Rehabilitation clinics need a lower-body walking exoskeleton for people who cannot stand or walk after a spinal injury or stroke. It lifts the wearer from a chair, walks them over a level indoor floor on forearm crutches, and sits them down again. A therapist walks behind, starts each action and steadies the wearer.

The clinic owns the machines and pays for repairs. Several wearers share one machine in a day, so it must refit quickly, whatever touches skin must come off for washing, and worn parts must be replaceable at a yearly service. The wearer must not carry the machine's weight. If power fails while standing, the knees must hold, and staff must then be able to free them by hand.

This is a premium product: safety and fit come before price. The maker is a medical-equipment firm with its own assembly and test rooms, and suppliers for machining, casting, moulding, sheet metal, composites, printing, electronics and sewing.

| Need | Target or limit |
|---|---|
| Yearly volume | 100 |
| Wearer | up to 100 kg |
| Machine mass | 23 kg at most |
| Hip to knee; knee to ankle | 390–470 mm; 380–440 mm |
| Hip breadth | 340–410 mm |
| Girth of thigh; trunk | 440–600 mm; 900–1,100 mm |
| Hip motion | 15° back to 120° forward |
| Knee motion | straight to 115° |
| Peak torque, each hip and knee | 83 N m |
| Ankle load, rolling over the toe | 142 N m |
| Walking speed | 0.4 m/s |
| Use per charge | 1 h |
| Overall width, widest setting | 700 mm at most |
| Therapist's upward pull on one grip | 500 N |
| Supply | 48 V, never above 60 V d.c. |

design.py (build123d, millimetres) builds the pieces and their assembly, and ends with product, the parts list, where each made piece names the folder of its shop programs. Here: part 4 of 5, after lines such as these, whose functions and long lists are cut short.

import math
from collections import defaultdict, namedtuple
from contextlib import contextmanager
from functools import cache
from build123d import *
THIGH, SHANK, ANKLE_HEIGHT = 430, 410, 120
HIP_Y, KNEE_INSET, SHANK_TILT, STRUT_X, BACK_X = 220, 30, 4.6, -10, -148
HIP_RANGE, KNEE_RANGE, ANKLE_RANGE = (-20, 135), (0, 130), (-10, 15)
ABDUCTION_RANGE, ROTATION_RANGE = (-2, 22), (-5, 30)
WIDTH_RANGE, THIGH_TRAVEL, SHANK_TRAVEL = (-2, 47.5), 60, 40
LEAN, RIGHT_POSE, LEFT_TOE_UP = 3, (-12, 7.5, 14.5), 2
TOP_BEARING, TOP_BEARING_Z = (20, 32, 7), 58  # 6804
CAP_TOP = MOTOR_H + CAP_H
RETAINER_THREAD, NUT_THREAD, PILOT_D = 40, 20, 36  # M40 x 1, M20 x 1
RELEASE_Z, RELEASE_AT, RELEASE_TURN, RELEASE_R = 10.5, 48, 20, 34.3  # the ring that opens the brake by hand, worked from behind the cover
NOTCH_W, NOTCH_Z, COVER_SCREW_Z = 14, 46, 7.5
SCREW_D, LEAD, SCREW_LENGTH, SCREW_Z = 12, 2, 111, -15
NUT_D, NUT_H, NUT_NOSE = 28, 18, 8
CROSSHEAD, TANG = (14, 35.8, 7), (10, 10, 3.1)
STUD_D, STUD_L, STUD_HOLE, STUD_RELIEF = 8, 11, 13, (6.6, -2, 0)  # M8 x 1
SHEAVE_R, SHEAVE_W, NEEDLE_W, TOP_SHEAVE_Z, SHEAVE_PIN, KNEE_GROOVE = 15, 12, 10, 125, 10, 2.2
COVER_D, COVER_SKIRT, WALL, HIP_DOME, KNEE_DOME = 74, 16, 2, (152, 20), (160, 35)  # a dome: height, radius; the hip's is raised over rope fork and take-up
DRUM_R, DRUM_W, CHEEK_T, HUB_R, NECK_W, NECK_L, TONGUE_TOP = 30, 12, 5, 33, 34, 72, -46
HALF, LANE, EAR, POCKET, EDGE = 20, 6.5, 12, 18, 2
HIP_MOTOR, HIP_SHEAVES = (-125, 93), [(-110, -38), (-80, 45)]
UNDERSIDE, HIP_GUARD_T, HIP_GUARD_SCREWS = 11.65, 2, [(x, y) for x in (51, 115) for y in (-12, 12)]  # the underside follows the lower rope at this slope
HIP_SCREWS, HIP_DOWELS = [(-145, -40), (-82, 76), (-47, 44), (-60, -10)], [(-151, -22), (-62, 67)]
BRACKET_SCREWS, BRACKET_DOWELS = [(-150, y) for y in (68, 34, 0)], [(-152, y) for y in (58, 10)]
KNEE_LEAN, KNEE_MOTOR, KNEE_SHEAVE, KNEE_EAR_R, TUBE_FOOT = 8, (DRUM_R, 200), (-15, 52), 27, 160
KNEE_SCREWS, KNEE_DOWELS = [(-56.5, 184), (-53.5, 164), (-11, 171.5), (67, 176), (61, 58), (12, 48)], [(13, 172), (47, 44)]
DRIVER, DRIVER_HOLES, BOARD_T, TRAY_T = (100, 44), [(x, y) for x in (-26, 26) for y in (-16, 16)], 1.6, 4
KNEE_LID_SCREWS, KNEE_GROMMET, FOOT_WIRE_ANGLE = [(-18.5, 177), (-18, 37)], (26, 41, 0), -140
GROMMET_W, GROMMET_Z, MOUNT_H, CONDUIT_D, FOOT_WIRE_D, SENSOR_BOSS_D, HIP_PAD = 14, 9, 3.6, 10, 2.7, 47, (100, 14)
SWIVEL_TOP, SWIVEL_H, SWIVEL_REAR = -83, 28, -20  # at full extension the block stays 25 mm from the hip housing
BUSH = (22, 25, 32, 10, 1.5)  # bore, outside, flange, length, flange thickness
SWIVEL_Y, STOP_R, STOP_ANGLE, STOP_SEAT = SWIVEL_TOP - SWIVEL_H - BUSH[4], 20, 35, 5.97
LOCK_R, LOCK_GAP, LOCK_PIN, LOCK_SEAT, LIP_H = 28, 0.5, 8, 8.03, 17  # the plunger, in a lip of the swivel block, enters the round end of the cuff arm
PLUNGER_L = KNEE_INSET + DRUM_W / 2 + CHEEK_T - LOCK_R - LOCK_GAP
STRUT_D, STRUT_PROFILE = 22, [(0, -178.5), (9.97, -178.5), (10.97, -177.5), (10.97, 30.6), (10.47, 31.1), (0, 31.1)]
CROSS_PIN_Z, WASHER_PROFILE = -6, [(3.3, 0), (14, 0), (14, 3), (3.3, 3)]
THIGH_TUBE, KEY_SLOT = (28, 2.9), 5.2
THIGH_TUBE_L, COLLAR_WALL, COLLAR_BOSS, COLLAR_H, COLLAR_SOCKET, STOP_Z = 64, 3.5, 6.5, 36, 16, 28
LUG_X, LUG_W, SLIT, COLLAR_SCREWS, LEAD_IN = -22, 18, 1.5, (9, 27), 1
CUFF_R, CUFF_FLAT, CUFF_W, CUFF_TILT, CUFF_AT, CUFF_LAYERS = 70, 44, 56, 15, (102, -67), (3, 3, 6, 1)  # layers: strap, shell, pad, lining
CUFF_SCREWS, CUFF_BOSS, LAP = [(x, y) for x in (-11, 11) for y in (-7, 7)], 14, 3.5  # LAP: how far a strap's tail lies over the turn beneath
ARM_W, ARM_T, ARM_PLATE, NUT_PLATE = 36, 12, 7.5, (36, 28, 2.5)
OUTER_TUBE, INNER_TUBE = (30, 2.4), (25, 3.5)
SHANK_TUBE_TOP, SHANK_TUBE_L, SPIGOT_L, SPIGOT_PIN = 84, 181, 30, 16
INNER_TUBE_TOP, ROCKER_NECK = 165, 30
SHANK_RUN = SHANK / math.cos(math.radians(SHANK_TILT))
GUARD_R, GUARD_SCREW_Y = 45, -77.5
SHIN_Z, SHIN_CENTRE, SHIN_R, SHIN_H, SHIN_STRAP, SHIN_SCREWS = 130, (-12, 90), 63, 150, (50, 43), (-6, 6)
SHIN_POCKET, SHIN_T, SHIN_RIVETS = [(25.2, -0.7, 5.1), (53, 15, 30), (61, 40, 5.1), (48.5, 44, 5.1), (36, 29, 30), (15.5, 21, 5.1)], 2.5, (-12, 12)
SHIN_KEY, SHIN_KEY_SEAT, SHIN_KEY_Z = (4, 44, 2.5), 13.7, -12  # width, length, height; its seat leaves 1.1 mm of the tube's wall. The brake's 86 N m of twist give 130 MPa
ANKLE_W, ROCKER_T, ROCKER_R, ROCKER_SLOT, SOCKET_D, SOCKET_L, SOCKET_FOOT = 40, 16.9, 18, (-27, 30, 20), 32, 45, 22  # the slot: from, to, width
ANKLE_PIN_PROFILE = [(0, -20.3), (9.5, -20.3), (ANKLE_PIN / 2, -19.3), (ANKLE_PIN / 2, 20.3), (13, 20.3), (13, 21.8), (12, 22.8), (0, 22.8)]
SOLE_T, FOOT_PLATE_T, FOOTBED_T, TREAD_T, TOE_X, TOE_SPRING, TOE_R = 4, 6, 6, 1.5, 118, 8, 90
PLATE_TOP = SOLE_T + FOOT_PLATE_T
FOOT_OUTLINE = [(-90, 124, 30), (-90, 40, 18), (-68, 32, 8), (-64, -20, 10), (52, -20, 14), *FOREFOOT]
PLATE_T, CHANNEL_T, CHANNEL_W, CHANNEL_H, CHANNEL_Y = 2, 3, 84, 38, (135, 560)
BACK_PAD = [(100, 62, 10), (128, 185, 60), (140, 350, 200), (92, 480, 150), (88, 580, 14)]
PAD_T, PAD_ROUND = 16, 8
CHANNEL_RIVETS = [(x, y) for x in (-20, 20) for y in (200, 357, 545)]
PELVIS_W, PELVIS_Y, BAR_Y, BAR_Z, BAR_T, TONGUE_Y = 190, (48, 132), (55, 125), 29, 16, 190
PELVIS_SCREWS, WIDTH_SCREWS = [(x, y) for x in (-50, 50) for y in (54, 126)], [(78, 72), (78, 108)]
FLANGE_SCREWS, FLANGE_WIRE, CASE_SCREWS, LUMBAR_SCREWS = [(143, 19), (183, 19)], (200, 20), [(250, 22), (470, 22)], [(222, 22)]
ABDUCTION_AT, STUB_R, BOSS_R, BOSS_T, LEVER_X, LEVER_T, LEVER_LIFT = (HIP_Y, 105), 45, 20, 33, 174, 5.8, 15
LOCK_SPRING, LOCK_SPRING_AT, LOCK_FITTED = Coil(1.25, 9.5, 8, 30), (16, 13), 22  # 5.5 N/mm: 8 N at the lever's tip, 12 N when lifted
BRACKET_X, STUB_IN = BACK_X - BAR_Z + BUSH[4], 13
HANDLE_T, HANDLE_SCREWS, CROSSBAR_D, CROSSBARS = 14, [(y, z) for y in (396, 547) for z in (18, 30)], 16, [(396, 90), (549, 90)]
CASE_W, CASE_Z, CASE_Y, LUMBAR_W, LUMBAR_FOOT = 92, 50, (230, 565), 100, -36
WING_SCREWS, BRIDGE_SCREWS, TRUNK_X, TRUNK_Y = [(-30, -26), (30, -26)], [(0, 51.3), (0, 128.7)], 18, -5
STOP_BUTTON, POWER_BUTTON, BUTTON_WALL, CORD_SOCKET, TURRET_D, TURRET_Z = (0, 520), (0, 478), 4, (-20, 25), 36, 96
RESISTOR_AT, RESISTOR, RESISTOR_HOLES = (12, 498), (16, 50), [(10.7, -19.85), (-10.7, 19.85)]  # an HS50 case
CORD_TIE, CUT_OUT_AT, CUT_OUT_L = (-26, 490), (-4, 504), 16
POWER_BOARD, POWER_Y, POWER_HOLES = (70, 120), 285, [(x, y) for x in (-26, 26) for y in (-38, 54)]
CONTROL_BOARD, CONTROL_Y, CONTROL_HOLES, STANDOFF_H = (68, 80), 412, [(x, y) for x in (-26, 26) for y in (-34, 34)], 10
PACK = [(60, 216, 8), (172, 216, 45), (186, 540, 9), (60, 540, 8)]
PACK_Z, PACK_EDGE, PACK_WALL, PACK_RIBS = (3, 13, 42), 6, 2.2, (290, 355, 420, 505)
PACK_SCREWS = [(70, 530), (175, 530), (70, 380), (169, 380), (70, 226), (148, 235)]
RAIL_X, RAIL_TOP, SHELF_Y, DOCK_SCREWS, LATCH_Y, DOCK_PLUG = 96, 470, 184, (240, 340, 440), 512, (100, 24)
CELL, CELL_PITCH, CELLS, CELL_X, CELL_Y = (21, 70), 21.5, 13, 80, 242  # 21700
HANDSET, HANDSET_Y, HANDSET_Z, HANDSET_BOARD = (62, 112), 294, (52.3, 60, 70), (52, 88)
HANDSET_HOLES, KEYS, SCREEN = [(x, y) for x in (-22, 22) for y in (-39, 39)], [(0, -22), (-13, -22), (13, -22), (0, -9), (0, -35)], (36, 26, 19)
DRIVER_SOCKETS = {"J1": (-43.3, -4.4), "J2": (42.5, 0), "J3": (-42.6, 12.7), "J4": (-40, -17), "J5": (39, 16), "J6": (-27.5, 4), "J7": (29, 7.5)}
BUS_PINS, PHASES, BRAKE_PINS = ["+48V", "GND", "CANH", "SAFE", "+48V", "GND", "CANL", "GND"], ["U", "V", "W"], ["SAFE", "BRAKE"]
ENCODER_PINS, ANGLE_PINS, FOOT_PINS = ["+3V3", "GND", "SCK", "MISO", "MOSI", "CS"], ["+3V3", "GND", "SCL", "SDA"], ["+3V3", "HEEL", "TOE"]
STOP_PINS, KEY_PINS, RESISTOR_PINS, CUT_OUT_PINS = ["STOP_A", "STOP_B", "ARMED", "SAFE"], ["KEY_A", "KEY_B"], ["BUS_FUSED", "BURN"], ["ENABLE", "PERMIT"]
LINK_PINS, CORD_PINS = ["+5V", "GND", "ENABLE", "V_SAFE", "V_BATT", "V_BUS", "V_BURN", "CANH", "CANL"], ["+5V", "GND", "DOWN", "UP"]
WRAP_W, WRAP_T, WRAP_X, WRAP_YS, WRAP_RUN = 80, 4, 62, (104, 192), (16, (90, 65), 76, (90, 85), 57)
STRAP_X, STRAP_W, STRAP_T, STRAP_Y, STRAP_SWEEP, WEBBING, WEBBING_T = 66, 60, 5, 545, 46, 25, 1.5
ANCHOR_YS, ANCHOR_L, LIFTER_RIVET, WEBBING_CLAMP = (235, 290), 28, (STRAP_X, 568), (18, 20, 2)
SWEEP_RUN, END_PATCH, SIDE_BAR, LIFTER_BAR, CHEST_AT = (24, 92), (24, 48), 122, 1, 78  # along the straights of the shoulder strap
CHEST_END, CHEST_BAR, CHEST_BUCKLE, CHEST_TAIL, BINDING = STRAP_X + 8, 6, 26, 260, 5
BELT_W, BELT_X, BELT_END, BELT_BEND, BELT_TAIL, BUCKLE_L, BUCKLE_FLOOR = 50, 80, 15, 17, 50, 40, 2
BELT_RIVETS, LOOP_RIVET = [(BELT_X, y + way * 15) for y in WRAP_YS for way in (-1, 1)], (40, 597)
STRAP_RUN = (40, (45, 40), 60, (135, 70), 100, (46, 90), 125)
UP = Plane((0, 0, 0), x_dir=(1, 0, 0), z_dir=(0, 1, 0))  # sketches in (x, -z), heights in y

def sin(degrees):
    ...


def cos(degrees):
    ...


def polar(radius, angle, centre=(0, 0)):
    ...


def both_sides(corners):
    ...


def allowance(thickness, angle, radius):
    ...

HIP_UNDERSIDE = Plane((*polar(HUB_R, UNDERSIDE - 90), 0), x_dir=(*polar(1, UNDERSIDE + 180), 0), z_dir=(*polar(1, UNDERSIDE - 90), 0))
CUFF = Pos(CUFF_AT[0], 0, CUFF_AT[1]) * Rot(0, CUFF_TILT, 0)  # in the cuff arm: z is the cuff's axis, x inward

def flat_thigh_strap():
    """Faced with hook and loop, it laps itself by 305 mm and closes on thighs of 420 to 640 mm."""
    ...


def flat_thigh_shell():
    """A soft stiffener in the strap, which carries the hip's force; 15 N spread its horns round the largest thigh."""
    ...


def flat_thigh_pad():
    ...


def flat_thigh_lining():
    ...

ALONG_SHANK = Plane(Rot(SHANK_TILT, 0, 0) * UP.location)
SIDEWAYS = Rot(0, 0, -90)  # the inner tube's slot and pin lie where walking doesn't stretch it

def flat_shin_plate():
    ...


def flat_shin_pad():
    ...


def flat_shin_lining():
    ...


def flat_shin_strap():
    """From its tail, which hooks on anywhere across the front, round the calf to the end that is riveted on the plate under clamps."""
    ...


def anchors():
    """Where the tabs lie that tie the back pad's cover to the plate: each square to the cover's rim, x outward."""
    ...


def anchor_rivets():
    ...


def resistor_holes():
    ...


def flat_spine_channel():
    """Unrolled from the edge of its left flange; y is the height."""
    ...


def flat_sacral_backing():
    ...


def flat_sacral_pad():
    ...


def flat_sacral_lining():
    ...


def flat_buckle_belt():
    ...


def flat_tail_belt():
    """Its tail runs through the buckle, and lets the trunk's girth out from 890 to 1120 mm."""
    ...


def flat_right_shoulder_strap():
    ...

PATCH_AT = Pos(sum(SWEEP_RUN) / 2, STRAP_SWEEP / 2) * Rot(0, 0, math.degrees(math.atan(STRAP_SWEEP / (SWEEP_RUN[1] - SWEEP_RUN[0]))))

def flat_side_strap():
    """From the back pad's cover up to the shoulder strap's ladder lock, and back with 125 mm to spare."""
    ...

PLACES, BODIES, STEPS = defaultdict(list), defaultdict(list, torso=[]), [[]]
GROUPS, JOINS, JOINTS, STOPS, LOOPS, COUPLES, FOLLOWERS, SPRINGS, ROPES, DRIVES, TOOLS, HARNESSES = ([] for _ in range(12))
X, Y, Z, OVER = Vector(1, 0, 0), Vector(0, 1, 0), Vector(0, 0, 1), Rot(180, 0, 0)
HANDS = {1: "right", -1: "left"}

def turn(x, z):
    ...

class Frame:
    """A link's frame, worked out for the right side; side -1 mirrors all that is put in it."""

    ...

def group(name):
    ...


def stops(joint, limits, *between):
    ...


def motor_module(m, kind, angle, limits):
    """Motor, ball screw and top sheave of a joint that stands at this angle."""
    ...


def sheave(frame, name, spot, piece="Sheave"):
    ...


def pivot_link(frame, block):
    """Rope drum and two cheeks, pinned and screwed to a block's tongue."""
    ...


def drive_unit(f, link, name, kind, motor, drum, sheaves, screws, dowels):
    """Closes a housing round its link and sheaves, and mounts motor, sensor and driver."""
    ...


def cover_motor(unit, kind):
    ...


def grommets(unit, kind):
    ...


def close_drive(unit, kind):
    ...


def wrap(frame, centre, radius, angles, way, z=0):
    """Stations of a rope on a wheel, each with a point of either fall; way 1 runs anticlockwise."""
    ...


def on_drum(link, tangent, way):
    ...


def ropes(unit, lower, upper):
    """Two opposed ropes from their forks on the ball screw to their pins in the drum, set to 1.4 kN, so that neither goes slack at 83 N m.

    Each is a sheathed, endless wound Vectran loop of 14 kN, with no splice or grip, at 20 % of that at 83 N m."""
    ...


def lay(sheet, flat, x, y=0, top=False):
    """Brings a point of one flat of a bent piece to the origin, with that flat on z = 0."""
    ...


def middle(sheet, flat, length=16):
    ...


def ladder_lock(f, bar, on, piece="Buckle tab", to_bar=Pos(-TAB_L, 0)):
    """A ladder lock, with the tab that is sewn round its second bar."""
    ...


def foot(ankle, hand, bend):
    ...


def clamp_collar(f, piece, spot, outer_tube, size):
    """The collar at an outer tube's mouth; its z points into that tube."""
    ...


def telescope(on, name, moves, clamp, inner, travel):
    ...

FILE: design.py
def leg(back, pose):
    side, hand = back.side, HANDS[back.side]
    hip_angle, knee_angle, ankle_angle = pose
    hip_name, knee_name = f"{hand} hip", f"{hand} knee"
    bar = back.sub(body=f"{hand} pelvis bar")
    hip = Frame(TORSO * Pos(0, -HIP_Y, 0) * Plane.XZ.location, f"{hand} hip drive", side)
    link = hip.sub(Rot(0, 0, hip_angle), f"{hand} hip link")
    swivel = link.sub(Pos(STRUT_X, SWIVEL_Y, -KNEE_INSET) * UP.location)
    strut = swivel.sub(body=f"{hand} upper thigh")
    thigh = link.sub(Pos(0, -THIGH, -KNEE_INSET), f"{hand} thigh")
    knee = thigh.sub(Rot(0, 0, -KNEE_LEAN))
    shank = thigh.sub(Rot(0, 0, -knee_angle), f"{hand} shank")
    shin = shank.sub(ALONG_SHANK.location)
    ankle = shank.sub(Pos(0, -SHANK, -SHANK_RUN * sin(SHANK_TILT)), f"{hand} lower shank")

    # Foot and lower shank
    sole = foot(ankle, hand, ankle_angle)
    with group(ankle.body):
        neck = ankle.sub(ALONG_SHANK.location * Pos(0, 0, ROCKER_NECK) * SIDEWAYS)
        rocker = ankle.put("~ ankle rocker")
        inner_tube = neck.put("Shank inner tube", join=(rocker, "glue"))
        neck.row("Dowel 5x30", [(0, SOCKET_L / 2)], -15, Plane.YZ.location, join=(rocker, "press"))
        boot = neck.put("Ankle boot", travel=230, join=(inner_tube, "glue"))
        sole["frame"].fit(f"{hand} foot", -Y, 100)
        ankle.put("Ankle pin", join=(rocker, "press"))
        ankle.put("End washer", Pos(0, 0, ANKLE_PIN_PROFILE[0][1]) * OVER, travel=15)
        ankle.row("Button screw M6x12", [(0, 0)], ANKLE_PIN_PROFILE[0][1] - 3, under=True, travel=15)

    # Knee drive
    with group(f"{knee_name} link"):
        shank_block = shank.put("Shank block", flip="x")
        knee_drum = pivot_link(shank, shank_block)
    knee_motor = motor_module(knee.sub(Pos(*KNEE_MOTOR) * UP.location * Rot(0, 0, 180)), "knee", knee_angle, KNEE_RANGE)
    wheels = [(sheave(knee, f"{knee_name} guide sheave", Pos(*KNEE_SHEAVE), "Knee sheave"), KNEE_SHEAVE)]
    with group(f"{hand} shin cuff"):
        cuff = shin.sub(Pos(0, 0, -SHIN_Z))
        front = Pos(SHIN_CENTRE[0] + SHIN_R, SHIN_CENTRE[1]) * turn(Y, -X)
        shin_plate = cuff.put("Shin plate", front * middle(flat_shin_plate(), 1), -X)
        calf = flat_shin_strap()
        for way in (-1, 1):
            root = front * Pos(0, way * SHIN_STRAP[1], -3) * lay(calf, len(calf.bends), calf.blank.bounding_box().max.X - 8)
            cuff.put("Shin strap", root, in_place="opened")
            wing = root * middle(calf, len(calf.bends) - 1).inverse()
            cuff.row("Webbing clamp", [(0, y) for y in SHIN_RIVETS], 0, wing, under=True, travel=10)
            cuff.row("Rivet 4x7.5", [(0, y) for y in SHIN_RIVETS], -WEBBING_CLAMP[2], wing, under=True, travel=12)
        bracket = cuff.put("~ shin bracket", way=X - 2 * Y, travel=90)
        cuff.row("Button screw M5x12", [(0, y) for y in SHIN_SCREWS], SHIN_T, front)
        TOOLS.append({"on": bracket, "at": cuff.at(SHIN_CENTRE[0] + SHIN_R, SHIN_CENTRE[1]), "payload_kg": 6})  # shank and foot of a wearer of 100 kg
        pad = cuff.put("Shin pad", front * Pos(0, 0, SHIN_T) * middle(flat_shin_pad(), 1), -X, join=(shin_plate, "glue"))  # on hook tape, to be washed
        cuff.put("Shin lining", front * Pos(0, 0, SHIN_T + 8) * middle(flat_shin_lining(), 1), -X, join=(pad, "glue"))
    with group(thigh.body):
        knee_unit = drive_unit(knee, shank, knee_name, "knee", knee_motor, knee_drum, wheels, KNEE_SCREWS, KNEE_DOWELS)
        socket = thigh.sub(Pos(STRUT_X, TUBE_FOOT) * UP.location)
        thigh_tube = socket.put("Thigh tube", travel=200, join=(knee_unit["inner"], "clamp"))
        knee.row("Cap screw M5x25", KNEE_SCREWS, HALF - 5.5)
        shank.put("Knee guard", way=X, flip="z")
        shank.row("Button screw M4x12", [(GUARD_SCREW_Y, 0)], NECK_W / 2 + 4, Plane.YZ.location)
        mouth = -SHANK_TUBE_TOP - SHANK_TUBE_L
        outer_tube = shin.put("Shank outer tube", Pos(0, 0, mouth), -Z, flip="x", join=(shank_block, "glue"))
        shin.row("Dowel 6x30", [(0, -SHANK_TUBE_TOP - SPIGOT_PIN)], -OUTER_TUBE[0] / 2, Plane.YZ.location, join=(shank_block, "press"))
        shin.put("Shin key", Pos(0, -SHIN_KEY_SEAT, SHIN_KEY_Z - SHIN_Z) * Plane.XZ.location, travel=20, join=(outer_tube, "press"))
        shin.fit(f"{hand} shin cuff", -Z, 240)
        JOINS.append([bracket, outer_tube, "clamp"])
        cuff.row("Cap screw M5x18", [(LUG_X, z) for z in (-24, 0)], LUG_W / 2, Plane.XZ.location)
        shank_clamp = clamp_collar(shin, "Shank collar", Pos(0, 0, mouth + COLLAR_SOCKET - COLLAR_H) * SIDEWAYS, outer_tube, OUTER_TUBE)
        shin.fit(ankle.body, -Z, 140)
        telescope(shin.sub(Pos(0, 0, mouth)), f"{hand} shank length", ankle.body, shank_clamp, inner_tube, SHANK_TRAVEL)
        thigh_clamp = clamp_collar(socket, "Clamp collar", Pos(0, 0, THIGH_TUBE_L - COLLAR_SOCKET + COLLAR_H) * OVER, thigh_tube, THIGH_TUBE)
    thigh.joint(knee_name, "hinge", shank.body, (0, 0, 0), -Z, range=[v - knee_angle for v in KNEE_RANGE])
    turned_by = KNEE_LEAN - knee_angle
    ropes(knee_unit, on_drum(shank, -turned_by, -1), wrap(knee, KNEE_SHEAVE, SHEAVE_R, (0, -40), -1, KNEE_GROOVE) + on_drum(shank, 140 - turned_by, 1))

    # Hip drive
    with group(f"{hip_name} link"):
        block = link.put("~ swivel block")
        hip_drum = pivot_link(link, block)
        for spot in (Pos(0, 0, BUSH[4]) * OVER, Pos(0, 0, BUSH[4] + SWIVEL_H)):
            swivel.put("Flanged bush", spot, travel=20, join=(block, "press"))
    hip_motor = motor_module(hip.sub(Pos(*HIP_MOTOR) * UP.location), "hip", hip_angle, HIP_RANGE)
    wheels = [(sheave(hip, f"{hip_name} {word} sheave", Pos(*at)), at) for word, at in zip(("lower", "upper"), HIP_SHEAVES)]
    with group(f"{hand} hip bracket"):
        pivot = Pos(BRACKET_X, ABDUCTION_AT[1]) * turn(Y, -X)
        hip_bracket = hip.put("Hip bracket", flip="z")
        stub = hip.put("Lock stub", pivot * Pos(-STUB_R, 0, -STUB_IN), join=(hip_bracket, "press"))
    with group(strut.body):
        arm = strut.sub(Rot(0, 0, 90))
        seat = CUFF * Pos(-CUFF_R, 0, 0) * turn(-Y, X)
        cuff_arm = arm.put("Cuff arm")
        stop_pin, = arm.row("Dowel 6x18", [polar(STOP_R, 180 + STOP_ANGLE)], -ARM_T, join=(cuff_arm, "press"))
        layers = [seat * Pos(0, 0, sum(CUFF_LAYERS[:k])) for k in range(len(CUFF_LAYERS))]
        strap = arm.put("Thigh strap", layers[0] * middle(flat_thigh_strap(), 2, CUFF_FLAT), in_place="opened")
        arm.put("Thigh shell", layers[1] * middle(flat_thigh_shell(), 1, CUFF_FLAT), Vector(sin(CUFF_TILT), 0, cos(CUFF_TILT)), 70, join=(strap, "sew"))
        nut_plate = arm.put("Cuff nut plate", layers[2], travel=20)
        arm.row("Button screw M5x16", CUFF_SCREWS, -ARM_PLATE, seat, under=True, travel=20)
        rod = strut.put("Thigh strut", way=-Z, join=(cuff_arm, "glue"))
        arm.row("Dowel 5x32", [(0, CROSS_PIN_Z)], 16, Plane.YZ.location, under=True, join=(cuff_arm, "press"))
        pad = arm.put("Thigh pad", layers[2] * Rot(0, 0, 180) * middle(flat_thigh_pad(), 1, CUFF_FLAT), join=(nut_plate, "glue"), in_place="opened")  # on hook tape, to be washed
        arm.put("Thigh lining", layers[3] * Rot(0, 0, 180) * middle(flat_thigh_lining(), 1, CUFF_FLAT), join=(pad, "glue"), in_place="opened")
        TOOLS.append({"on": cuff_arm, "at": arm.at(CUFF_AT[0], 0, CUFF_AT[1]), "payload_kg": 10})  # thigh of a wearer of 100 kg
    with group(f"{hand} leg"):
        thigh.fit(thigh.body, -Y, 130)
        thigh.fit(strut.body, Y, 130)
        telescope(strut, f"{hand} thigh length", thigh.body, thigh_clamp, rod, THIGH_TRAVEL)
        cover_motor(knee_unit, "knee")
    with group(hip.body):
        hip_unit = drive_unit(hip, link, hip_name, "hip", hip_motor, hip_drum, wheels, HIP_SCREWS, HIP_DOWELS)
        hip.row("Cap screw M5x25", HIP_SCREWS, HALF - 5.5)
        hip.row("Cap screw M5x30", BRACKET_SCREWS, HALF - 5.5)
        hip.put("Hip guard", HIP_UNDERSIDE.location, HIP_UNDERSIDE.x_dir, 60)
        hip.row("Button screw M3x8", HIP_GUARD_SCREWS, HIP_GUARD_T, HIP_UNDERSIDE.location, travel=10)
        swivel.fit(f"{hand} leg", -Z, 50)
        strut.put("End washer", Pos(0, 0, STRUT_PROFILE[-1][1]), travel=8)
        strut.row("Button screw M6x12", [(0, 0)], STRUT_PROFILE[-1][1] + 3, travel=14)
        lock = link.sub(Pos(STRUT_X, SWIVEL_Y + CROSS_PIN_Z, DRUM_W / 2 + CHEEK_T))
        plunger = [lock.copy("Plunger body"), lock.sub(body=f"{hand} rotation lock").copy("Plunger pin")]
        STEPS[-1].append({"put": plunger, "from": lock.way(Z), "travel": 50})
        cover_motor(hip_unit, "hip")
    hip.joint(hip_name, "hinge", link.body, (0, 0, 0), Z, range=[v - hip_angle for v in HIP_RANGE])
    lock.joint(f"{hand} rotation lock", "slide", f"{hand} rotation lock", (0, 0, 0), Z, range=[0, LOCK_PIN], holds_by=plunger)
    swivel.joint(f"{hand} rotation", "hinge", strut.body, (0, 0, 0), -Z, range=ROTATION_RANGE, after={f"{hand} rotation lock": LOCK_PIN, **raised(side)}, holds_by=[plunger[1], cuff_arm])
    stops(f"{hand} rotation", ROTATION_RANGE, stop_pin, block)
    ropes(hip_unit, wrap(hip, HIP_SHEAVES[0], SHEAVE_R, (180, 230, 270 + UNDERSIDE), 1) + on_drum(link, UNDERSIDE - 90 - hip_angle, 1),
          wrap(hip, HIP_SHEAVES[1], SHEAVE_R, (180, 225, 270), 1) + on_drum(link, 90 - hip_angle, -1))

    # Pelvis bar, and the leg on its trunnion
    on_bar = bar.sub(Pos(*ABDUCTION_AT, BAR_Z))
    lever = bar.sub(Pos(LEVER_X, ABDUCTION_AT[1] - STUB_R, BAR_Z + BAR_T))
    with group(bar.body):
        pelvis_bar = bar.put("~ pelvis bar", Pos(0, 0, BAR_Z))
        for spot in (OVER, Pos(0, 0, BOSS_T)):
            on_bar.put("Trunnion bush", spot, join=(pelvis_bar, "press"))
        lifting, spring_foot = lever.sub(body=f"{hand} abduction lock"), Pos(*LOCK_SPRING_AT, LEVER_T / 2) * UP.location
        spring = lever.put("Lock spring", spring_foot, Z)
        lever.put("Dowel 5x16", spring_foot * Pos(0, 0, LOCK_FITTED - 10), join=(pelvis_bar, "press"))
        latch = lifting.put("Lock lever", Pos(0, 0, LEVER_T / 2), flip="z", path=[list(Vector(lever.way(-Y)) * 14), list(Vector(lever.way(Z)) * 30)])
        lever.put("Shoulder screw")
    back.fit(bar.body, Z, 60)
    washers = back.row("Washer M8", WIDTH_SCREWS, BAR_Z + BAR_T)
    clamps = back.row("Cap screw M8x35", WIDTH_SCREWS, BAR_Z + BAR_T + 1.6)
    back.fit(hip.body, -Z, 60)
    end = on_bar.sub(Pos(0, 0, BOSS_T + BUSH[4] + 0.1), hip.body)
    end.put("Trunnion washer")
    end.row("Button screw M6x12", [(0, 0)], 3)
    SPRINGS.append({"copy": spring, "from": [bar.body, lever.sub(spring_foot).at(0, 0, LOCK_FITTED)], "to": [lifting.body, lever.sub(spring_foot).at(0, 0, 0)]})
    back.joint(f"{hand} hip width", "slide", bar.body, (78, 90, BAR_Z), X, range=WIDTH_RANGE, holds_by=[washers[0], pelvis_bar])
    stops(f"{hand} hip width", WIDTH_RANGE, clamps[0], pelvis_bar)
    lever.joint(f"{hand} abduction lock", "hinge", f"{hand} abduction lock", (0, 0, 0), Z, range=[0, LEVER_LIFT], holds_by=[spring, latch])
    on_bar.joint(f"{hand} abduction", "hinge", hip.body, (0, 0, 0), Z, range=ABDUCTION_RANGE, after={f"{hand} abduction lock": LEVER_LIFT, **raised(side)}, holds_by=[latch, stub])
    stops(f"{hand} abduction", ABDUCTION_RANGE, stub, pelvis_bar)
    return {"back": back, "hip": hip_unit, "knee": knee_unit, "foot": sole, "link": link, "thigh": thigh, "shin": shin, "tubes": (boot, outer_tube, thigh_clamp[0])}


def frame_and_boards(back):
    channel = flat_spine_channel()
    web = lay(channel, 1, channel.blank.bounding_box().center().X)
    plate = back.put("Back plate", Pos(0, 0, -PLATE_T))
    with group("spine"):
        spine = back.put("Spine channel", web)
        for holes, y in ((POWER_HOLES, POWER_Y), (CONTROL_HOLES, CONTROL_Y)):
            back.row("Standoff", holes, 0, Pos(0, y), join=(spine, "press"))
        back.row("Small clinch nut", [*resistor_holes(), CUT_OUT_AT], 0, under=True, join=(spine, "press"))
        back.put("Brake resistor", Pos(*RESISTOR_AT, CHANNEL_T))
        back.row("Button screw M3x8", resistor_holes(), CHANNEL_T + 2)
        back.put("Thermal cut out", Pos(*CUT_OUT_AT, CHANNEL_T))
        back.row("Button screw M3x5", [CUT_OUT_AT], CHANNEL_T + 1.3)
        mount = tie_mount(back, Pos(*CORD_TIE, CHANNEL_T) * turn(-Y, Z), spine)  # keeps the handset's lead off the resistor
        for side in HANDS:
            flange = Frame(back.place, "torso", side).sub(Plane.YZ.location * Pos(0, 0, CHANNEL_W / 2 - CHANNEL_T))
            flange.row("Clinch nut", HANDLE_SCREWS + CASE_SCREWS + LUMBAR_SCREWS, 0, under=True, travel=10, join=(spine, "press"))
            flange.put("Ring grommet", Pos(*FLANGE_WIRE), travel=10, join=(spine, "press"))  # buttoned in by its lips
    back.fit("spine", Z, 50)
    back.row("Rivet 4x5", CHANNEL_RIVETS, CHANNEL_T)
    back.put("Pelvis block")
    back.row("Button screw M6x12", PELVIS_SCREWS, -PLATE_T, under=True)
    for side in HANDS:
        Frame(back.place, "torso", side).row("Button screw M6x12", FLANGE_SCREWS, CHANNEL_W / 2, Plane.YZ.location)
    for piece, holes, y in (("Power board", POWER_HOLES, POWER_Y), ("Control board", CONTROL_HOLES, CONTROL_Y)):
        back.put(piece, Pos(0, y, STANDOFF_H))
        last = back.row("Button screw M3x8", holes, STANDOFF_H + BOARD_T, Pos(0, y))[-1]
    return plate, last, mount


DOCK = Pos(DOCK_PLUG[0], PACK[0][1], DOCK_PLUG[1]) * UP.location


def dock(back):
    with group(f"{HANDS[back.side]} dock") as name:
        rail = back.put("~ battery dock")
        socket = back.put("Dock socket", DOCK * OVER, path=[list(Vector(back.way(-Y)) * 8), list(Vector(back.way(-Z)) * 40)], join=(rail, "glue"))
    back.fit(name, Z, 60)
    back.row("Tapping screw", [(RAIL_X, y) for y in DOCK_SCREWS], -PLATE_T, under=True)
    return rail, socket


def battery(back, rail):
    with group(f"{HANDS[back.side]} battery") as name:
        shell = back.put("~ battery shell")
        plug = back.put("Pack plug", DOCK, path=[list(Vector(back.way(Y)) * 8), list(Vector(back.way(-Z)) * 40)], join=(shell, "glue"))
        cells = back.put("Cell block", Pos(CELL_X, CELL_Y + CELLS * CELL_PITCH / 2, PACK_Z[1] - 1.5), -Z)
        tray = back.put("~ battery tray", way=-Z, join=(rail, "snap"))
        back.row("Tapping screw", PACK_SCREWS, PACK_Z[0] + 7.5, under=True)
    back.fit(name, Y, 345)
    return cells, plug


def covers(back):
    back.put("Lumbar cover", travel=90)
    back.row("Tapping screw", WING_SCREWS, -PLATE_T, under=True)
    with group("spine case"):
        case = back.put("Spine case")
        for piece, at, z in (("Stop button", STOP_BUTTON, TURRET_Z), ("Power button", POWER_BUTTON, CASE_Z)):
            back.put(piece, Pos(*at, z))
            back.row("Panel nut", [at], z - BUTTON_WALL, under=True, travel=60)
    back.fit("spine case", Z, 70)
    for side in HANDS:
        f = Frame(back.place, "torso", side)
        f.row("Button screw M5x10", CASE_SCREWS, CASE_W / 2, Plane.YZ.location)
        f.row("Button screw M5x12", LUMBAR_SCREWS, LUMBAR_W / 2 - 2, Plane.YZ.location)
        f.put("Handle", Plane.YZ.location * Pos(0, 0, (CHANNEL_W + HANDLE_T) / 2), flip="z")
        f.row("Button screw M5x20", HANDLE_SCREWS, CHANNEL_W / 2 + HANDLE_T, Plane.YZ.location)
    for at in CROSSBARS:
        back.put("Crossbar", Plane.YZ.location * Pos(*at), Z)
    for side in HANDS:
        Frame(back.place, "torso", side).row("Button screw M5x25", CROSSBARS, CHANNEL_W / 2 + HANDLE_T, Plane.YZ.location)
    with group("handset"):
        h = back.sub(Pos(0, HANDSET_Y))
        face = h.put("Handset face")
        h.put("Screen", Pos(0, SCREEN[2], HANDSET_Z[2] - WALL), -Z, join=(face, "glue"))
        h.put("Handset keys", way=-Z, join=(face, "glue"))
        socket = Pos(0, HANDSET[1] / 2, HANDSET_Z[1] + 4) * UP.location
        h.put("Handset socket", socket, path=[list(Vector(h.way(-Y)) * 9), list(Vector(h.way(-Z)) * 20)])
        h.put("Socket nut", socket)
        h.put("Handset board", Pos(0, 0, HANDSET_Z[1] - BOARD_T), -Z)
        h.put("Handset back", way=-Z, join=(case, "rests"))
        h.row("Tapping screw", HANDSET_HOLES, HANDSET_Z[0] + 4.1, under=True)
    STEPS[-1].append({"put": ["@handset"], "path": [list(Vector(back.way(Y)) * 29), list(Vector(back.way(Z)) * 70)]})


def strap_anchors(back):
    """The webbing that takes the straps' pull to the back plate."""
    f = back.sub(Pos(0, 0, -PLATE_T))
    tabs = [f.put("Anchor tab", spot * OVER) for spot in anchors()]
    lifter = f.put("Lifter strap", Pos(*LIFTER_RIVET) * turn(Y, -Z) * Pos(-10, 0))
    roots, sheet = [Pos(BELT_X - BELT_END, y) * OVER for y in WRAP_YS], flat_buckle_belt()
    belts = [f.put("Buckle belt" if back.side > 0 else "Tail belt", root, in_place="threaded") for root in roots]
    if back.side > 0:
        for root, fixed in zip(roots, belts):
            f.put("Cam buckle", root * lay(sheet, 2, sheet.blank.bounding_box().max.X - BUCKLE_L / 2).inverse() * OVER, join=(fixed, "sew"))
    rivets = [*anchor_rivets(), *BELT_RIVETS, LIFTER_RIVET]
    f.row("Webbing clamp", rivets, -WEBBING_T, under=True, travel=10)
    f.row("Rivet 4x5.5", rivets, -WEBBING_T - WEBBING_CLAMP[2], under=True, travel=10)
    if back.side < 0:
        f.put("Hanging loop", Pos(-LOOP_RIVET[0] - 9, LOOP_RIVET[1]) * OVER)
        f.row("Rivet 4x3.5", both_sides([LOOP_RIVET]), -WEBBING_T, under=True)
    return tabs, lifter, belts


def straps(back, plate, anchored):
    forward = Pos(0, 0, -PLATE_T) * Rot(0, 180, 0)
    pad = back.put("Back pad", forward, join=(plate, "glue"))
    cover = back.put("Back pad cover", forward, join=(pad, "glue"))
    JOINS.extend([tab, cover, "sew"] for tabs, *_ in anchored.values() for tab in tabs)
    back.put("Pad hem", forward * Pos(STRAP_W / 2 - STRAP_X + 0.5, BACK_PAD[-1][1] - 19, PAD_T), join=(cover, "sew"))
    under, height = plate, 0
    for piece, sheet in (("Sacral backing", flat_sacral_backing()), ("Sacral pad", flat_sacral_pad()), ("Sacral lining", flat_sacral_lining())):
        under = back.put(piece, forward * Pos(0, 0, height) * lay(sheet, 1, sheet.blank.bounding_box().center().X), join=(under, "glue"), in_place="opened")
        height += sheet.thickness
    back.put("Sacral hem", forward * Pos(0, 0, height), join=(under, "sew"), in_place="opened")
    for side in HANDS:
        f = Frame(back.place * Pos(0, 0, -PLATE_T - PAD_T), "torso", side)
        for y, own in zip(WRAP_YS, anchored[side][2]):
            JOINS.append([f.put("Torso wrap", Pos(WRAP_X, y) * OVER, join=(cover, "sew"), in_place="opened"), own, "sew"])
            if side < 0:
                sheet, root = flat_tail_belt(), Pos(BELT_X - BELT_END, y, PAD_T) * OVER
                f.put("Pull ring", root * lay(sheet, len(sheet.bends), sheet.blank.bounding_box().max.X - 8).inverse() * OVER, travel=10, join=(own, "sew"))
        sheet, root = flat_right_shoulder_strap(), Pos(STRAP_X, STRAP_Y) * turn(Y, -Z)
        strap = f.put("~ shoulder strap", root, join=(cover, "sew"), in_place="opened")

        def on_strap(flat, along, across=0):
            start, angle, radius = sheet.bends[flat - 1]
            return root * lay(sheet, flat, start + allowance(STRAP_T, angle, radius) + along, across).inverse()

        rail = f.put("~ strap rail", on_strap(2, 0) * Pos(0, 0, -3), join=(strap, "sew"), in_place="opened")
        f.put("Strap sleeve", on_strap(1, STRAP_RUN[2] - 12) * Pos(0, 0, -1), join=(strap, "sew"), in_place="opened")
        f.put("~ strap binding", on_strap(2, 0) * Pos(0, 0, -1), join=(strap, "sew"), in_place="opened")
        f.put("Strap patch", on_strap(3, 0) * PATCH_AT * OVER, travel=10, join=(strap, "sew"))
        bar, webbing = on_strap(3, SIDE_BAR, STRAP_SWEEP) * Rot(0, 180, 0), flat_side_strap()
        buckle = ladder_lock(f, bar, strap)
        JOINS.append([f.put("Side strap", bar * lay(webbing, 1, webbing.bends[1][0]), join=(cover, "sew"), in_place="threaded"), buckle, "tie"])
        JOINS.append([anchored[side][1], ladder_lock(f, on_strap(1, LIFTER_BAR) * OVER, strap), "tie"])
        chest = on_strap(2, CHEST_AT, -STRAP_X) * Pos(0, 0, -3) * OVER * Rot(0, 0, 90)
        slider = f.put("Rail slider", chest * Pos(-STRAP_X, 0, -3), travel=20, join=(rail, "clamp"))
        if side > 0:
            clasp = f.put("Chest buckle", chest * Pos(CHEST_BAR, 0), travel=15)
        half = f.put("Chest strap tail" if side > 0 else "Chest strap", chest * Pos(-CHEST_END, 0), join=(slider, "sew"), in_place="threaded")
        JOINS.append([half, clasp, "tie" if side > 0 else "sew"])


# Wiring

SUPPLY_PAIR = [("AWG20 silicone red", 2.5), ("AWG20 silicone black", 2.5)]
BUS_WIRES = [*SUPPLY_PAIR, "yellow", ("AWG24 silicone orange", 0.25), *SUPPLY_PAIR, "green", "screen"]  # a bare name is a core of the CAN cable
CAN_CABLE = {"kind": "2x0.14 screened twisted pair robot cable, FEP, 120 ohm", "d": 3, "from": "a", "to": "b"}
PACK_WIRES, PHASE_WIRES = [("AWG16 silicone black", 8), ("AWG16 silicone red", 8)], [(f"AWG20 silicone {colour}", 5) for colour in ("red", "white", "black")]
FREE_LENGTHS = {
    "controller": [24], "stop button": [290], "brake resistor": [180], "cut out": [185], "right sole": [70], "left sole": [70],
    "power button": [205], "cord socket": [110, 45], "cord plug": [14], "screen": [34], "right cells": [22], "right dock": [110],
    "right hip motor": [155], "right hip encoder": [120], "right hip angle": [50], "right knee motor": [95], "right knee encoder": [155], "right knee angle": [75], "right knee brake": [165],
    "right trunk": [114, 155, 95, 245, 16], "right thigh": [13, 350, 375, 34], "right foot": [19, 75, 165, 220, 105, 110, 105], "left cells": [22], "left dock": [110], "left hip motor": [125],
    "left hip encoder": [155], "left hip angle": [75], "left knee motor": [120], "left knee encoder": [125], "left knee angle": [75], "left knee brake": [175],
    "left trunk": [114, 155, 95, 245, 16], "left thigh": [13, 350, 375, 34], "left foot": [19, 75, 165, 220, 105, 110, 105],
}


def fine_wires(count, size="AWG30 PTFE", amps=0.05):
    return [(f"{size} {colour}", amps) for colour in ("red", "black", "yellow", "green", "blue", "white", "orange", "grey", "violet")[:count]]


def socket_of(board, ref):
    return {"board": board, "ref": ref}


def end_on(copy, by, frame, at, out, row, **more):
    return {"on": copy, "by": by, "at": frame.at(*at), "out": frame.way(out), "row": frame.way(row), **more}


def tie_mount(frame, spot, on):
    return frame.put("Tie mount", spot, travel=10, join=(on, "glue")), frame.sub(spot)


def tied(mount, bundle):
    copy, frame = mount
    return {"tie": copy, "at": frame.at(0, 0, MOUNT_H + bundle / 2 + 0.2), "along": frame.way(X)}


def through(grommet):
    copy, frame = grommet
    return {"by": copy, "at": frame.at(0, 0, GROMMET_Z), "along": frame.way(X)}


def harness(name, after, start, way, finish, nets, wires, covers=(), turned_round=False):
    """One run from end to end, by points and holds; covers: one for each stretch between holds."""
    holds, runs, stretch, lengths = {}, [], ["a"], iter(FREE_LENGTHS.get(name, ()))
    for stop in [*way, finish]:
        if isinstance(stop, dict):
            label = "b" if stop is finish else f"hold{len(holds) + 1}"
            holds |= {} if stop is finish else {label: stop}
            cover = covers[len(runs)] if covers else None
            runs.append({"via": [stretch[0], next(lengths, 0), *stretch[1:], label], **({"cover": cover} if cover else {})})
            stretch = [label]
        else:
            stretch.append(stop)
    pins = [(net, k + 1, len(nets) - k if turned_round else k + 1, wire) for k, (net, wire) in enumerate(zip(nets, wires))]
    listed = [[net, f"a.{a}", f"b.{b}", *wire] for net, a, b, wire in pins if isinstance(wire, tuple)]
    cores = [[net, str(a), str(b), wire, 0.1] for net, a, b, wire in pins if isinstance(wire, str)]
    HARNESSES.append({"name": name.capitalize(), "after": after, "ends": {"a": start, "b": finish}, "holds": holds, "runs": runs, "wires": listed,
                      "cables": [CAN_CABLE | {"cores": cores}] * bool(cores)})


def wire_drive(unit, name, hip):
    m, f, seat, board, after = (unit[key] for key in ("frame", "housing", "seat", "board", "wired after"))
    way = -1 if hip else 1

    def in_lid(x, y, height):
        return f.at(x, y, way * (HALF + height))

    def down_motor(x):
        return [m.at(way * x, 31, 36), m.at(way * x, 31, 3), m.at(way * x, 26.5, -COVER_SKIRT)]

    def over(ref, x):
        return seat.at(DRIVER_SOCKETS[ref][0] + x, DRIVER_SOCKETS[ref][1], 10.5)

    far = f.side == -way  # the driver's motor socket lies on the side away from the motor
    to_plug = [in_lid(-151, 52, 11), *[in_lid(-153, 27, 15)] * far] if hip else [in_lid(14, 175, 7), in_lid(-4, 176, 8)] * far
    to_socket = [in_lid(HIP_MOTOR[0], 54, 15), *[in_lid(HIP_MOTOR[0], 20, 15.5)] * (not far)] if hip else [in_lid(21, 160, 14), *[in_lid(-8, 149, 15.5)] * (not far)]
    harness(f"{name} motor", after, end_on(unit["stator"], "lead", m, (way * 2.5, 21, NOTCH_Z + 2.6), Y, X, pitch=2.1), down_motor(5) + to_plug, socket_of(board, "J3"), PHASES, PHASE_WIRES)
    harness(f"{name} encoder", after, end_on(unit["encoder"], "lead", m, (-way * 3, 21.8, TOP_BEARING_Z - 1.4), Y, X, pitch=0.8), [*down_motor(-3), m.at(-way * 2, 29, -24), *to_socket],
            socket_of(board, "J4"), ENCODER_PINS, fine_wires(6))
    angle, duct = (150, [in_lid(-16, 9, 3), in_lid(-28, 9, 5)]) if hip else (105, [in_lid(-3.5, 18, 3), in_lid(-3.5, 34, 3)])
    harness(f"{name} angle", after, end_on(unit["sensor"], "lead", f, (*polar(9, angle), way * (HALF + 3.5)), Vector(polar(1, angle)), Vector(polar(1, angle + 90)), pitch=0.8),
            [*duct, over("J5", 8)], socket_of(board, "J5"), ANGLE_PINS, fine_wires(4))
    if unit["brake"]:
        harness(f"{name} brake", after, end_on(unit["brake"], "lead", m, (-8, 26.8, CAP_TOP + 5), Y, X, pitch=1), [*down_motor(-8), m.at(-3, 35, -32), over("J6", -8)], socket_of(board, "J6"),
                BRAKE_PINS, fine_wires(2, "AWG28 PTFE", 0.15))


def wire_leg(parts):
    back, hip, knee, link, thigh, shin, sole = (parts[key] for key in ("back", "hip", "knee", "link", "thigh", "shin", "foot"))
    hand, after, conduit = HANDS[back.side], parts["grommet"][0], "conduit 7"
    wire_drive(hip, f"{hand} hip", True)
    wire_drive(knee, f"{hand} knee", False)
    down_spine = [back.at(23, 248, 40), tied(parts["mounts"][0], 6), *(back.at(TRUNK_X, y, z) for y, z in ((128, 51), (90, 54), (52, 52))), tied(parts["mounts"][1], 6), back.at(16, 22, 6), back.at(24, TRUNK_Y, 8)]
    harness(f"{hand} trunk", after, socket_of("Power board-1", "J3" if back.side > 0 else "J4") | {"keyed": f"label {hand}"},
            [*down_spine, through(parts["grommet"]), back.at(90, -28, 20), back.at(140, -42, 50), back.at(183, 2, 58), through(hip["grommets"][0])], socket_of(hip["board"], "J1"),
            [pin.replace("+48V", f"LEG_{hand[0].upper()}>+48V") for pin in BUS_PINS], BUS_WIRES, ("braid", "braid", "braid", conduit, None))
    ground, (boot, outer, collar), lid = sole["ground"], parts["tubes"], knee["housing"]
    on_tube = {"tie": collar, "at": thigh.at(STRUT_X, TUBE_FOOT + THIGH_TUBE_L + 1, (THIGH_TUBE[0] + CONDUIT_D) / 2 + COLLAR_WALL + 0.3), "along": thigh.way(Y)}
    loop = [thigh.at(*p) for p in ((0, 192, 42), (48, 172, 48), (108, 160, 34), (142, 104, 22), (110, 44, 26))]
    harness(f"{hand} thigh", after, socket_of(hip["board"], "J2"),
            [through(hip["grommets"][1]), hip["housing"].at(40, 24, -27), link.at(62, -40, -8), link.at(28, -120, 10), on_tube, *loop, through(knee["grommets"][0])], socket_of(knee["board"], "J2"), BUS_PINS, BUS_WIRES,
            (None, conduit, conduit, None))
    ties = [{"tie": tube, "at": shin.at(0, -across / 2 - 1.6, -down), "along": shin.way(Z)} for tube, across, down in ((boot, 36.4, 345), (outer, OUTER_TUBE[0], 200), (outer, OUTER_TUBE[0], 100))]
    block = sole["frame"]
    up_shank = [tied(sole["mounts"][0], FOOT_WIRE_D), block.at(-37, -84, -8), block.at(-44, -68, -26), tied(sole["mounts"][1], FOOT_WIRE_D), shin.at(-46, 27, -392), shin.at(-28, -20, -370), ties[0],
                shin.at(-62, -18, -275), ties[1], shin.at(0, -21.5, -142), ties[2], lid.at(*polar(48, FOOT_WIRE_ANGLE + 8), HALF + 4)]
    cover = f"{hand.title()} knee lid-1"
    notch = {"by": cover, "after": cover, "at": lid.at(*polar((SENSOR_BOSS_D - WALL) / 2, FOOT_WIRE_ANGLE), HALF + FOOT_WIRE_D / 2), "along": lid.way(*polar(1, FOOT_WIRE_ANGLE))}
    in_lid = [notch, *(lid.at(*p, HALF + 3.6) for p in ((-12, -5), (-11.5, 6), (-9, 16), (-9, 34)))]
    pair, wires = (2, -91, 9), fine_wires(3, "AWG26 PTFE")  # a plug pair in the ankle block's pocket frees the foot
    harness(f"{hand} sole", after, end_on(sole["film"], "lead", ground, (-12, 25, PLATE_TOP + 0.2), Z, X, pitch=1), [block.at(-6, -98, -22), block.at(21, -94, -4)],
            end_on(f"{hand.title()} ankle block-1", "JST SM 3", block, pair, X, Y, mates=f"{hand.title()} foot.a"), FOOT_PINS, wires, ["sleeve"])
    harness(f"{hand} foot", after, end_on(f"{hand.title()} ankle block-1", "JST SM 3", block, pair, -X, Y, mates=f"{hand.title()} sole.b"), [*up_shank, *in_lid, knee["seat"].at(40, 9.5, 10.5)],
            socket_of(knee["board"], "J7"), FOOT_PINS, wires, ["sleeve"] * 6 + [None])


def wire_pack(back, socket, cells, plug):
    hand, (x, z), foot = HANDS[back.side], DOCK_PLUG, PACK[0][1]
    nets = ["GND", f"PACK_{hand[0].upper()}"]
    harness(f"{hand} cells", cells, end_on(cells, "lead", back, (x, CELL_Y + 0.3, z), -Y, X, pitch=6), [],
            end_on(plug, "solder", back, (x, foot + PACK_WALL + 2, z), Y, X, pitch=6), nets, PACK_WIRES)
    harness(f"{hand} dock", f"@{hand} dock", end_on(socket, "lead", back, (x, foot - 5, z), -Y, X, pitch=6), [back.at(80, 196, z), back.at(50, *FLANGE_WIRE), back.at(32, *FLANGE_WIRE)],
            socket_of("Power board-1", "J1" if back.side > 0 else "J2"), nets, PACK_WIRES)

def wire_back(back, after, mount):
    power, control, h = "Power board-1", "Control board-1", back.sub(Pos(0, HANDSET_Y))
    harness("controller", after, socket_of(power, "J7") | {"keyed": "both ends alike"}, [], socket_of(control, "J1"), LINK_PINS, fine_wires(len(LINK_PINS), "AWG28", 0.2), turned_round=True)
    buttons = (("Stop button", (*STOP_BUTTON, TURRET_Z - 18), "J5", STOP_PINS, -1), ("Power button", (*POWER_BUTTON, CASE_Z - 18), "J6", KEY_PINS, 1))
    for name, at, ref, nets, x in buttons:
        slack = [*[back.at(-2, at[1] - 2, 42)] * (x < 0), back.at(x * 14, at[1] - 12, 26), back.at(x * 32, 450, 30), back.at(x * 6, 410, 32), back.at(x * 32, 370, 32)]
        harness(name.lower(), after, end_on(f"{name}-1", "solder", back, at, -Z, X, pitch=3.5), slack, socket_of(power, ref), nets, fine_wires(len(nets), "AWG24", 0.5), ["sleeve"])
    x, y = RESISTOR_AT[0], RESISTOR_AT[1] - RESISTOR[1] / 2
    harness("brake resistor", after, end_on("Brake resistor-1", "lead", back, (x, y, CHANNEL_T + 8), -Y, X, pitch=4), [back.at(2, 456, 19), back.at(-20, 420, 20), back.at(-24, 345, 36)],
            socket_of(power, "J8"), RESISTOR_PINS, [(f"AWG20 silicone {colour}", 4.8) for colour in ("red", "white")])
    x, y = CUT_OUT_AT
    harness("cut out", after, end_on("Thermal cut out-1", "lead", back, (x, y - CUT_OUT_L, CHANNEL_T + 2.6), -Y, X, pitch=5), [back.at(-8, 465, 12), back.at(-4, 440, 19), back.at(0, 350, 28)],
            socket_of(power, "J9"), CUT_OUT_PINS, fine_wires(2, "AWG28 PTFE"), ["twisted"])
    x, z = CORD_SOCKET
    harness("cord socket", after, end_on("Coiled cord-1", "JST GH 4", back, (x, CASE_Y[1] - 5, z), -Y, X), [back.at(-8, 540, 12), back.at(-32, 520, 14), tied(mount, 2.4)],
            socket_of(control, "J2"), CORD_PINS, fine_wires(4, "AWG28"))
    harness("cord plug", "Handset board-1", end_on("Handset socket-1", "lead", h, (0, HANDSET[1] / 2 - 3, HANDSET_Z[1] + 4), -Y, X, pitch=0.9), [], socket_of("Handset board-1", "J1"), CORD_PINS,
            fine_wires(4, "AWG28"))
    harness("screen", "Handset board-1", end_on("Screen-1", "lead", h, (SCREEN[0] / 2, SCREEN[2] + 8, HANDSET_Z[2] - WALL - 1.2), X, Y, pitch=0.8), [h.at(25, SCREEN[2] + 4, HANDSET_Z[1] + 4)],
            socket_of("Handset board-1", "J2"), ANGLE_PINS, fine_wires(4))


def stance():
    thigh = RIGHT_POSE[0] - LEAN
    shank = thigh - RIGHT_POSE[1]
    tip = -shank - RIGHT_POSE[2]
    height = THIGH * cos(thigh) + SHANK * cos(shank) + (ANKLE_HEIGHT - TOE_R) * cos(tip) + TOE_X * sin(tip) + TOE_R
    front = math.degrees(math.acos((height - (SHANK + ANKLE_HEIGHT) * cos(LEFT_TOE_UP) + (FOOT_OUTLINE[0][0] - 1.5) * sin(LEFT_TOE_UP)) / THIGH))
    return height, (front + LEAN, front - LEFT_TOE_UP, 0)


HIP_Z, LEFT_POSE = stance()
TORSO = Pos(0, 0, HIP_Z) * Rot(0, LEAN, 0)
POSES = {1: RIGHT_POSE, -1: LEFT_POSE}
GAIT = [LEFT_POSE, (25, 31, 9), (20, 36, 15), (16, 49, 15), (2, 43, 15), (-11, 50, 15), (35, 76, 4), (43, 54, 0)]  # hip, knee and ankle from one heel strike to the next, for the show only: the controller spreads the hip's swing evenly over its quarter of the stride


def raised(side, hip=60, knee=90):
    """Hip and knee lift the foot off the floor."""
    return {f"{HANDS[side]} hip": round(hip - POSES[side][0], 1), f"{HANDS[side]} knee": round(knee - POSES[side][1], 1)}


def walking(strides=2, seconds=0.4):
    show = []
    for k in range(1, strides * len(GAIT) + 1):
        now = {side: GAIT[(k + len(GAIT) // 2 * (side > 0)) % len(GAIT)] for side in HANDS}
        move = {f"{hand} {joint}": round(now[side][n] - POSES[side][n], 1) for side, hand in HANDS.items() for n, joint in enumerate(("hip", "knee", "ankle"))}
        show.append({"move": move, "seconds": seconds, "steady": True})
    return show


def build():
    backs = {side: Frame(TORSO * Pos(BACK_X, 0, 0) * turn(-Y, -X), "torso", side) for side in HANDS}
    plate, boards_in, cord_mount = frame_and_boards(backs[1])
    anchored = {side: strap_anchors(back) for side, back in backs.items()}
    docks = {side: dock(back) for side, back in backs.items()}
    legs = {side: leg(back, POSES[side]) for side, back in backs.items()}
    units = [(parts[kind], kind) for parts in legs.values() for kind in ("hip", "knee")]
    for drive, kind in units:
        grommets(drive, kind)
    backs[1].put("Cable bridge")
    backs[1].row("Button screw M3x16", BRIDGE_SCREWS, BAR_Z + BAR_T + 1 + WALL)
    for side, back in backs.items():
        seats = (Pos(TRUNK_X, TONGUE_Y - 20, BAR_Z) * turn(Y, Z), Pos(TRUNK_X, PELVIS_Y[0], BAR_Z + 2) * turn(Z, -Y))
        legs[side]["mounts"] = [tie_mount(back, seat, "Pelvis block-1") for seat in seats]
        spot = Pos((LUMBAR_W - WALL) / 2, TRUNK_Y)
        legs[side]["grommet"] = back.put("Grommet", spot), back.sub(spot)
    for drive, kind in units:
        close_drive(drive, kind)
    covers(backs[1])
    packs = {side: battery(back, docks[side][0]) for side, back in backs.items()}
    backs[1].put("Coiled cord", join=("Spine case-1", "press"), in_place="threaded")  # one moulded end is buttoned in, the other screwed on the handset's socket
    straps(backs[1], plate, anchored)
    wire_back(backs[1], boards_in, cord_mount)
    for side, back in backs.items():
        wire_pack(back, docks[side][1], *packs[side])
        wire_leg(legs[side])


# What each piece is made of

ANODISED, HARD_ANODISED, COVER, CLOTH = "#26272b anodised aluminium", "#2b2b2d anodised aluminium", "#2c2d30 plastic", "#1c1d1f fabric"
MADE = {
    ("aluminium 7075-T6", ANODISED): ["~ hip outer half", "~ hip inner half", "~ knee outer half", "~ knee inner half", "Link cheek", "~ swivel block", "Shank block", "~ pelvis bar",
                                      "Pelvis block", "Sheave head", "Motor cap", "Back plate", "~ foot plate", "Shank inner tube", "Shin plate"],
    ("aluminium 7075-T6", HARD_ANODISED): ["Rope drum", "Hip bracket", "Thigh strut", "Cuff arm", "Ankle pin"],
    ("aluminium 6061-T6", ANODISED): ["Clamp collar", "Shank collar", "Thigh tube", "Shank outer tube", "~ shin bracket", "~ ankle block", "Spring adjuster", "End washer", "Trunnion washer", "Handle",
                                      "Crossbar", "Motor housing"],
    ("aluminium 7075-T6", "aluminium"): ["Rotor shaft", "~ ankle rocker", "Sheave", "Knee sheave", "Bearing retainer", "Spring follower"],
    ("aluminium 5052-H32", ANODISED): ["Spine channel", "Heel stop", "Webbing clamp", "Hip guard"],
    ("stainless steel 304", "stainless steel"): ["Cuff nut plate"],
    ("alloy steel 42CrMo4", "blackened steel"): ["Lock lever", "Rope fork", "Shin key"],
    ("hardened shaft steel", "steel"): ["Take up pin"],
    ("phosphor bronze", "phosphor bronze"): ["Crosshead", "Spring shuttle"],
    ("spring steel", "steel"): ["Ankle spring", "Eased ankle spring", "Lock spring"],
    ("PA12", COVER): ["Hip motor cover", "Knee motor cover", "Motor skirt", "~ hip lid", "Pivot cap", "Driver tray", "Knee guard", "Ankle boot", "~ battery dock", "Handset face", "Handset back", "Cable bridge"],
    ("PA12", "#45474b plastic"): ["~ battery tray", "~ battery shell", "~ knee lid", "Spine case", "Lumbar cover"],
    ("PA12", "#8a8d92 plastic"): ["Handset keys"],
    ("PP", COVER): ["Inner flap", "Outer flap", "Thigh shell"],
    ("rubber", "#a8323a rubber"): ["~ sole"],
    ("rubber", "#2a2a2a rubber"): ["~ tread"],
    ("cork", "#232324 rubber"): ["~ footbed"],
    ("silicone", "#7f9cc0 rubber"): ["Thermal pad"],
    ("foam", "#2a2a2c foam"): ["Back pad", "Hip pad", "Sacral pad", "Thigh pad", "Shin pad"],
    ("fabric", CLOTH): ["Back pad cover", "Hip pad cover", "Hip pad piping", "Sacral backing", "Sacral lining", "Sacral hem", "Torso wrap", "Buckle belt", "Tail belt", "~ shoulder strap", "Strap sleeve", "Side strap",
                        "Chest strap", "Chest strap tail", "Lifter strap", "Thigh strap", "Thigh lining", "Shin lining", "Shin strap", "Instep strap", "Instep tab", "Buckle tab", "Anchor tab", "Pad hem",
                        "Hanging loop", "~ strap binding", "Strap patch"],
    ("fabric", "#b3262d fabric"): ["~ strap rail"],
    ("FR4", "green plastic"): ["Driver board", "Knee driver board", "Power board", "Control board", "Handset board"],
}


def thread(male, d, pitch, low, high):
    return {"male": male, "d": d, "pitch": pitch, "from": [0, 0, low], "to": [0, 0, high]}


def unit(name, material, finish, grams, *threads):
    return {"bought": name, "material": material, "finish": finish, "grams": grams, **({"threads": list(threads)} if threads else {})}


MOTOR = "frameless brushless motor 50 x 14, 48 V, 0.54 N m at 5 A, 1.75 N m peak"
BALL_SCREW = "ball screw 12 x 2 with threaded-nose nut of five circuits, 7.6 kN static, 4.4 kN dynamic, ends machined"
BRAKE = "spring-applied holding brake 56 x 14.5 with self-returning hand release, 1.32 N m, 48 V 7 W"
ENCODER = "magnetic ring encoder, 4096 counts, 3.3 V"
THRUST = "angular contact ball bearing 71805, 25 x 37 x 7"
PLUNGER = "spring index plunger M12 with hardened 8 mm pin and rest position"
CONTACT = "touch-proof blind-mating battery connector, 2 poles, 60 V 30 A"
DIE = "die spring ISO 10243, 32 x 64, red, 212 N/mm"
BOUGHT = {
    "Stator": unit(MOTOR, "steel", "copper", 100), "Rotor": unit(MOTOR, "steel", "steel", 35),
    "Ball screw": unit(BALL_SCREW, "steel", "steel", 85, thread(False, STUD_D, 1, 0.3 - CROSSHEAD[2], STUD_HOLE - CROSSHEAD[2]), thread(False, STUD_D, 1, SCREW_LENGTH, SCREW_LENGTH - STUD_HOLE)),
    "Fork pin": unit("hardened dowel pin ISO 8734 6 x 10", "steel", "steel", 2.2),
    "Ball nut": unit(BALL_SCREW, "steel", "steel", 70, thread(True, NUT_THREAD, 1, 0, NUT_NOSE)),
    "Brake": unit(BRAKE, "steel", "blackened steel", 140), "Brake hub": unit(BRAKE, "steel", "steel", 20),
    "Brake release": unit(BRAKE, "steel", "steel", 6, {"male": False, "d": 4, "pitch": 0.7, "from": [RELEASE_R, 0, 0], "to": [RELEASE_R - 5.6, 0, 0]}),
    "Release knob": unit("knurled knob 10 mm with shoulder and M4 stud", "steel", "black plastic", 3, thread(True, 4, 0.7, 0, -5)),
    "Encoder head": unit(ENCODER, "FR4", "green plastic", 5), "Encoder ring": unit(ENCODER, "steel", "dark grey plastic", 8),
    "Thrust bearing inner": unit(THRUST, "steel", "steel", 8), "Thrust bearing outer": unit(THRUST, "steel", "steel", 13),
    "Top bearing inner": {"bought": "BEARING 6804"}, "Top bearing outer": {"bought": "BEARING 6804"},
    "Pivot bush": unit("steel-backed PTFE flanged plain bearing 18 x 20 x 12, 140 MPa, shortened to 8", "steel", "steel", 5),
    "Anchor pin": unit("hardened dowel pin ISO 8734 8 x 22", "steel", "steel", 9), "Knee stop pin": unit("hardened dowel pin ISO 8734 8 x 32", "steel", "steel", 13),
    "Die spring": unit(DIE, "spring steel", "red paint", 165), "Pressed die spring": unit(DIE, "spring steel", "red paint", 165),
    "Needle bearing": unit("full-complement drawn cup needle bearing HN1010, 11 kN static", "steel", "steel", 5), "Sheave pin": unit("hardened dowel pin ISO 8734 10 x 24", "steel", "steel", 15),
    "Lock stub": unit("hardened dowel pin DIN 6325 10 x 36", "steel", "steel", 22),
    "Flanged bush": unit("flanged fibre-filled polymer plain bearing 22 x 25 x 11.5, 80 MPa", "PA6-GF30", "dark grey plastic", 2),
    "Trunnion bush": unit("flanged fibre-filled polymer plain bearing 25 x 28 x 11.5, 80 MPa", "PA6-GF30", "dark grey plastic", 3),
    "Ankle bush": unit("steel-backed PTFE flanged plain bearing 20 x 23 x 11.5, 140 MPa", "steel", "steel", 11),
    "Joint sensor": unit("absolute magnetic angle sensor module, 14 bit, 3.3 V", "FR4", "green plastic", 4),
    "Sensor magnet": unit("NdFeB disc magnet 6 x 3, N35, diametrically magnetised", "steel", "chrome", 0.6),
    "Right foot sensor": unit("force-sensing insole film, heel and toe, right", "PET", "amber plastic", 2), "Left foot sensor": unit("force-sensing insole film, heel and toe, left", "PET", "amber plastic", 2),
    "Plunger body": unit(PLUNGER, "steel", "blackened steel", 14, thread(True, 12, 1.75, 0, -PLUNGER_L)), "Plunger pin": unit(PLUNGER, "steel", "black plastic", 16),
    "Shoulder screw": unit("shoulder screw ISO 7379 8 x 6, M6", "steel", "blackened steel", 9, thread(True, 6, 1, 0, -9.5)),
    "Cell block": unit("lithium-ion cell block 13S1P 21700, 46.8 V 4.2 Ah 15 A, with protection board and thermistor", "steel", "#2f6db5 plastic", 970),
    "Pack plug": unit(CONTACT + ", plug", "PA6", "black plastic", 4), "Dock socket": unit(CONTACT + ", socket", "PA6", "black plastic", 4),
    "Stop button": unit("emergency stop switch 16 mm, latching, two positive-opening contacts, 60 V 1 A", "PA6", "red plastic", 20, thread(True, 16, 1, 0, -10)),
    "Power button": unit("latching push switch 16 mm, 60 V 1 A", "PA6", "stainless steel", 12, thread(True, 16, 1, 0, -10)),
    "Panel nut": unit("panel nut M16 x 1", "brass", "brass", 3, thread(False, 16, 1, 0, 3)),
    "Screen": unit("OLED display module 1.3 inch, I2C, 3.3 V", "glass", "#16222e plastic", 5),
    "Coiled cord": unit("coiled cord 4 x 0.14 with moulded ends", "rubber", "black rubber", 45),
    "Tie mount": unit("self-adhesive cable tie mount 12.5 x 12.5", "PA6", "black plastic", 0.4),
    "Grommet": unit("slide-in cable grommet for 10 mm", "rubber", "black rubber", 1),
    "Ring grommet": unit("open rubber grommet for a 14 mm hole in 3 mm sheet", "rubber", "black rubber", 0.4),
    "Buckle 25": unit("ladder-lock buckle for 25 mm webbing", "acetal (POM)", "black plastic", 5), "Cam buckle": unit("cam buckle for 50 mm webbing, 1.5 kN", "acetal (POM)", "black plastic", 22),
    "Chest buckle": unit("side-release buckle for 25 mm webbing, plug and socket, single adjust", "acetal (POM)", "black plastic", 9),
    "Pull ring": unit("D-ring 30 mm", "acetal (POM)", "black plastic", 2), "Rail slider": unit("sternum strap slider clip for piping, 25 mm webbing", "acetal (POM)", "black plastic", 3),
    "Brake resistor": unit("aluminium-housed wirewound resistor 12 ohm 50 W, 1250 J in 5 s, with leads", "aluminium 6061-T6", "aluminium", 35),
    "Thermal cut out": unit("bimetal thermostat TO-220, normally closed, opens at 70 C, gold contacts, with leads", "PA6", "black plastic", 3),
    "Handset socket": unit("rear-mounted M5 panel connector, 4 poles, with leads", "brass", "steel", 2, thread(True, 5, 0.5, 0, 6)),
    "Socket nut": unit("panel nut M5 x 0.5", "brass", "steel", 0.4, thread(False, 5, 0.5, 0, 2)),
    "Washer M8": {"bought": "ISO7089 M8"}, "Standoff": {"bought": "STANDOFF M3x10"}, "Clinch nut": {"bought": "CLINCH M5"},
    "Small clinch nut": {"bought": "CLINCH M3"}, "Tapping screw": {"bought": "TAPPING 2.9x9.5"},
}
STANDARDS = {"Cap screw": "ISO4762", "Button screw": "ISO7380", "Hex screw": "ISO4017", "Sunk screw": "ISO10642", "Set screw": "ISO4026", "Dowel": "ISO2338", "Rivet": "RIVET"}


def made_pieces():
    named = [(n.replace("~", hand.title()), *look) for look, names in MADE.items() for n in names for hand in HANDS.values()]
    return {name: {"folder": name.lower().replace(" ", "_"), "material": material, "finish": finish} for name, material, finish in named}
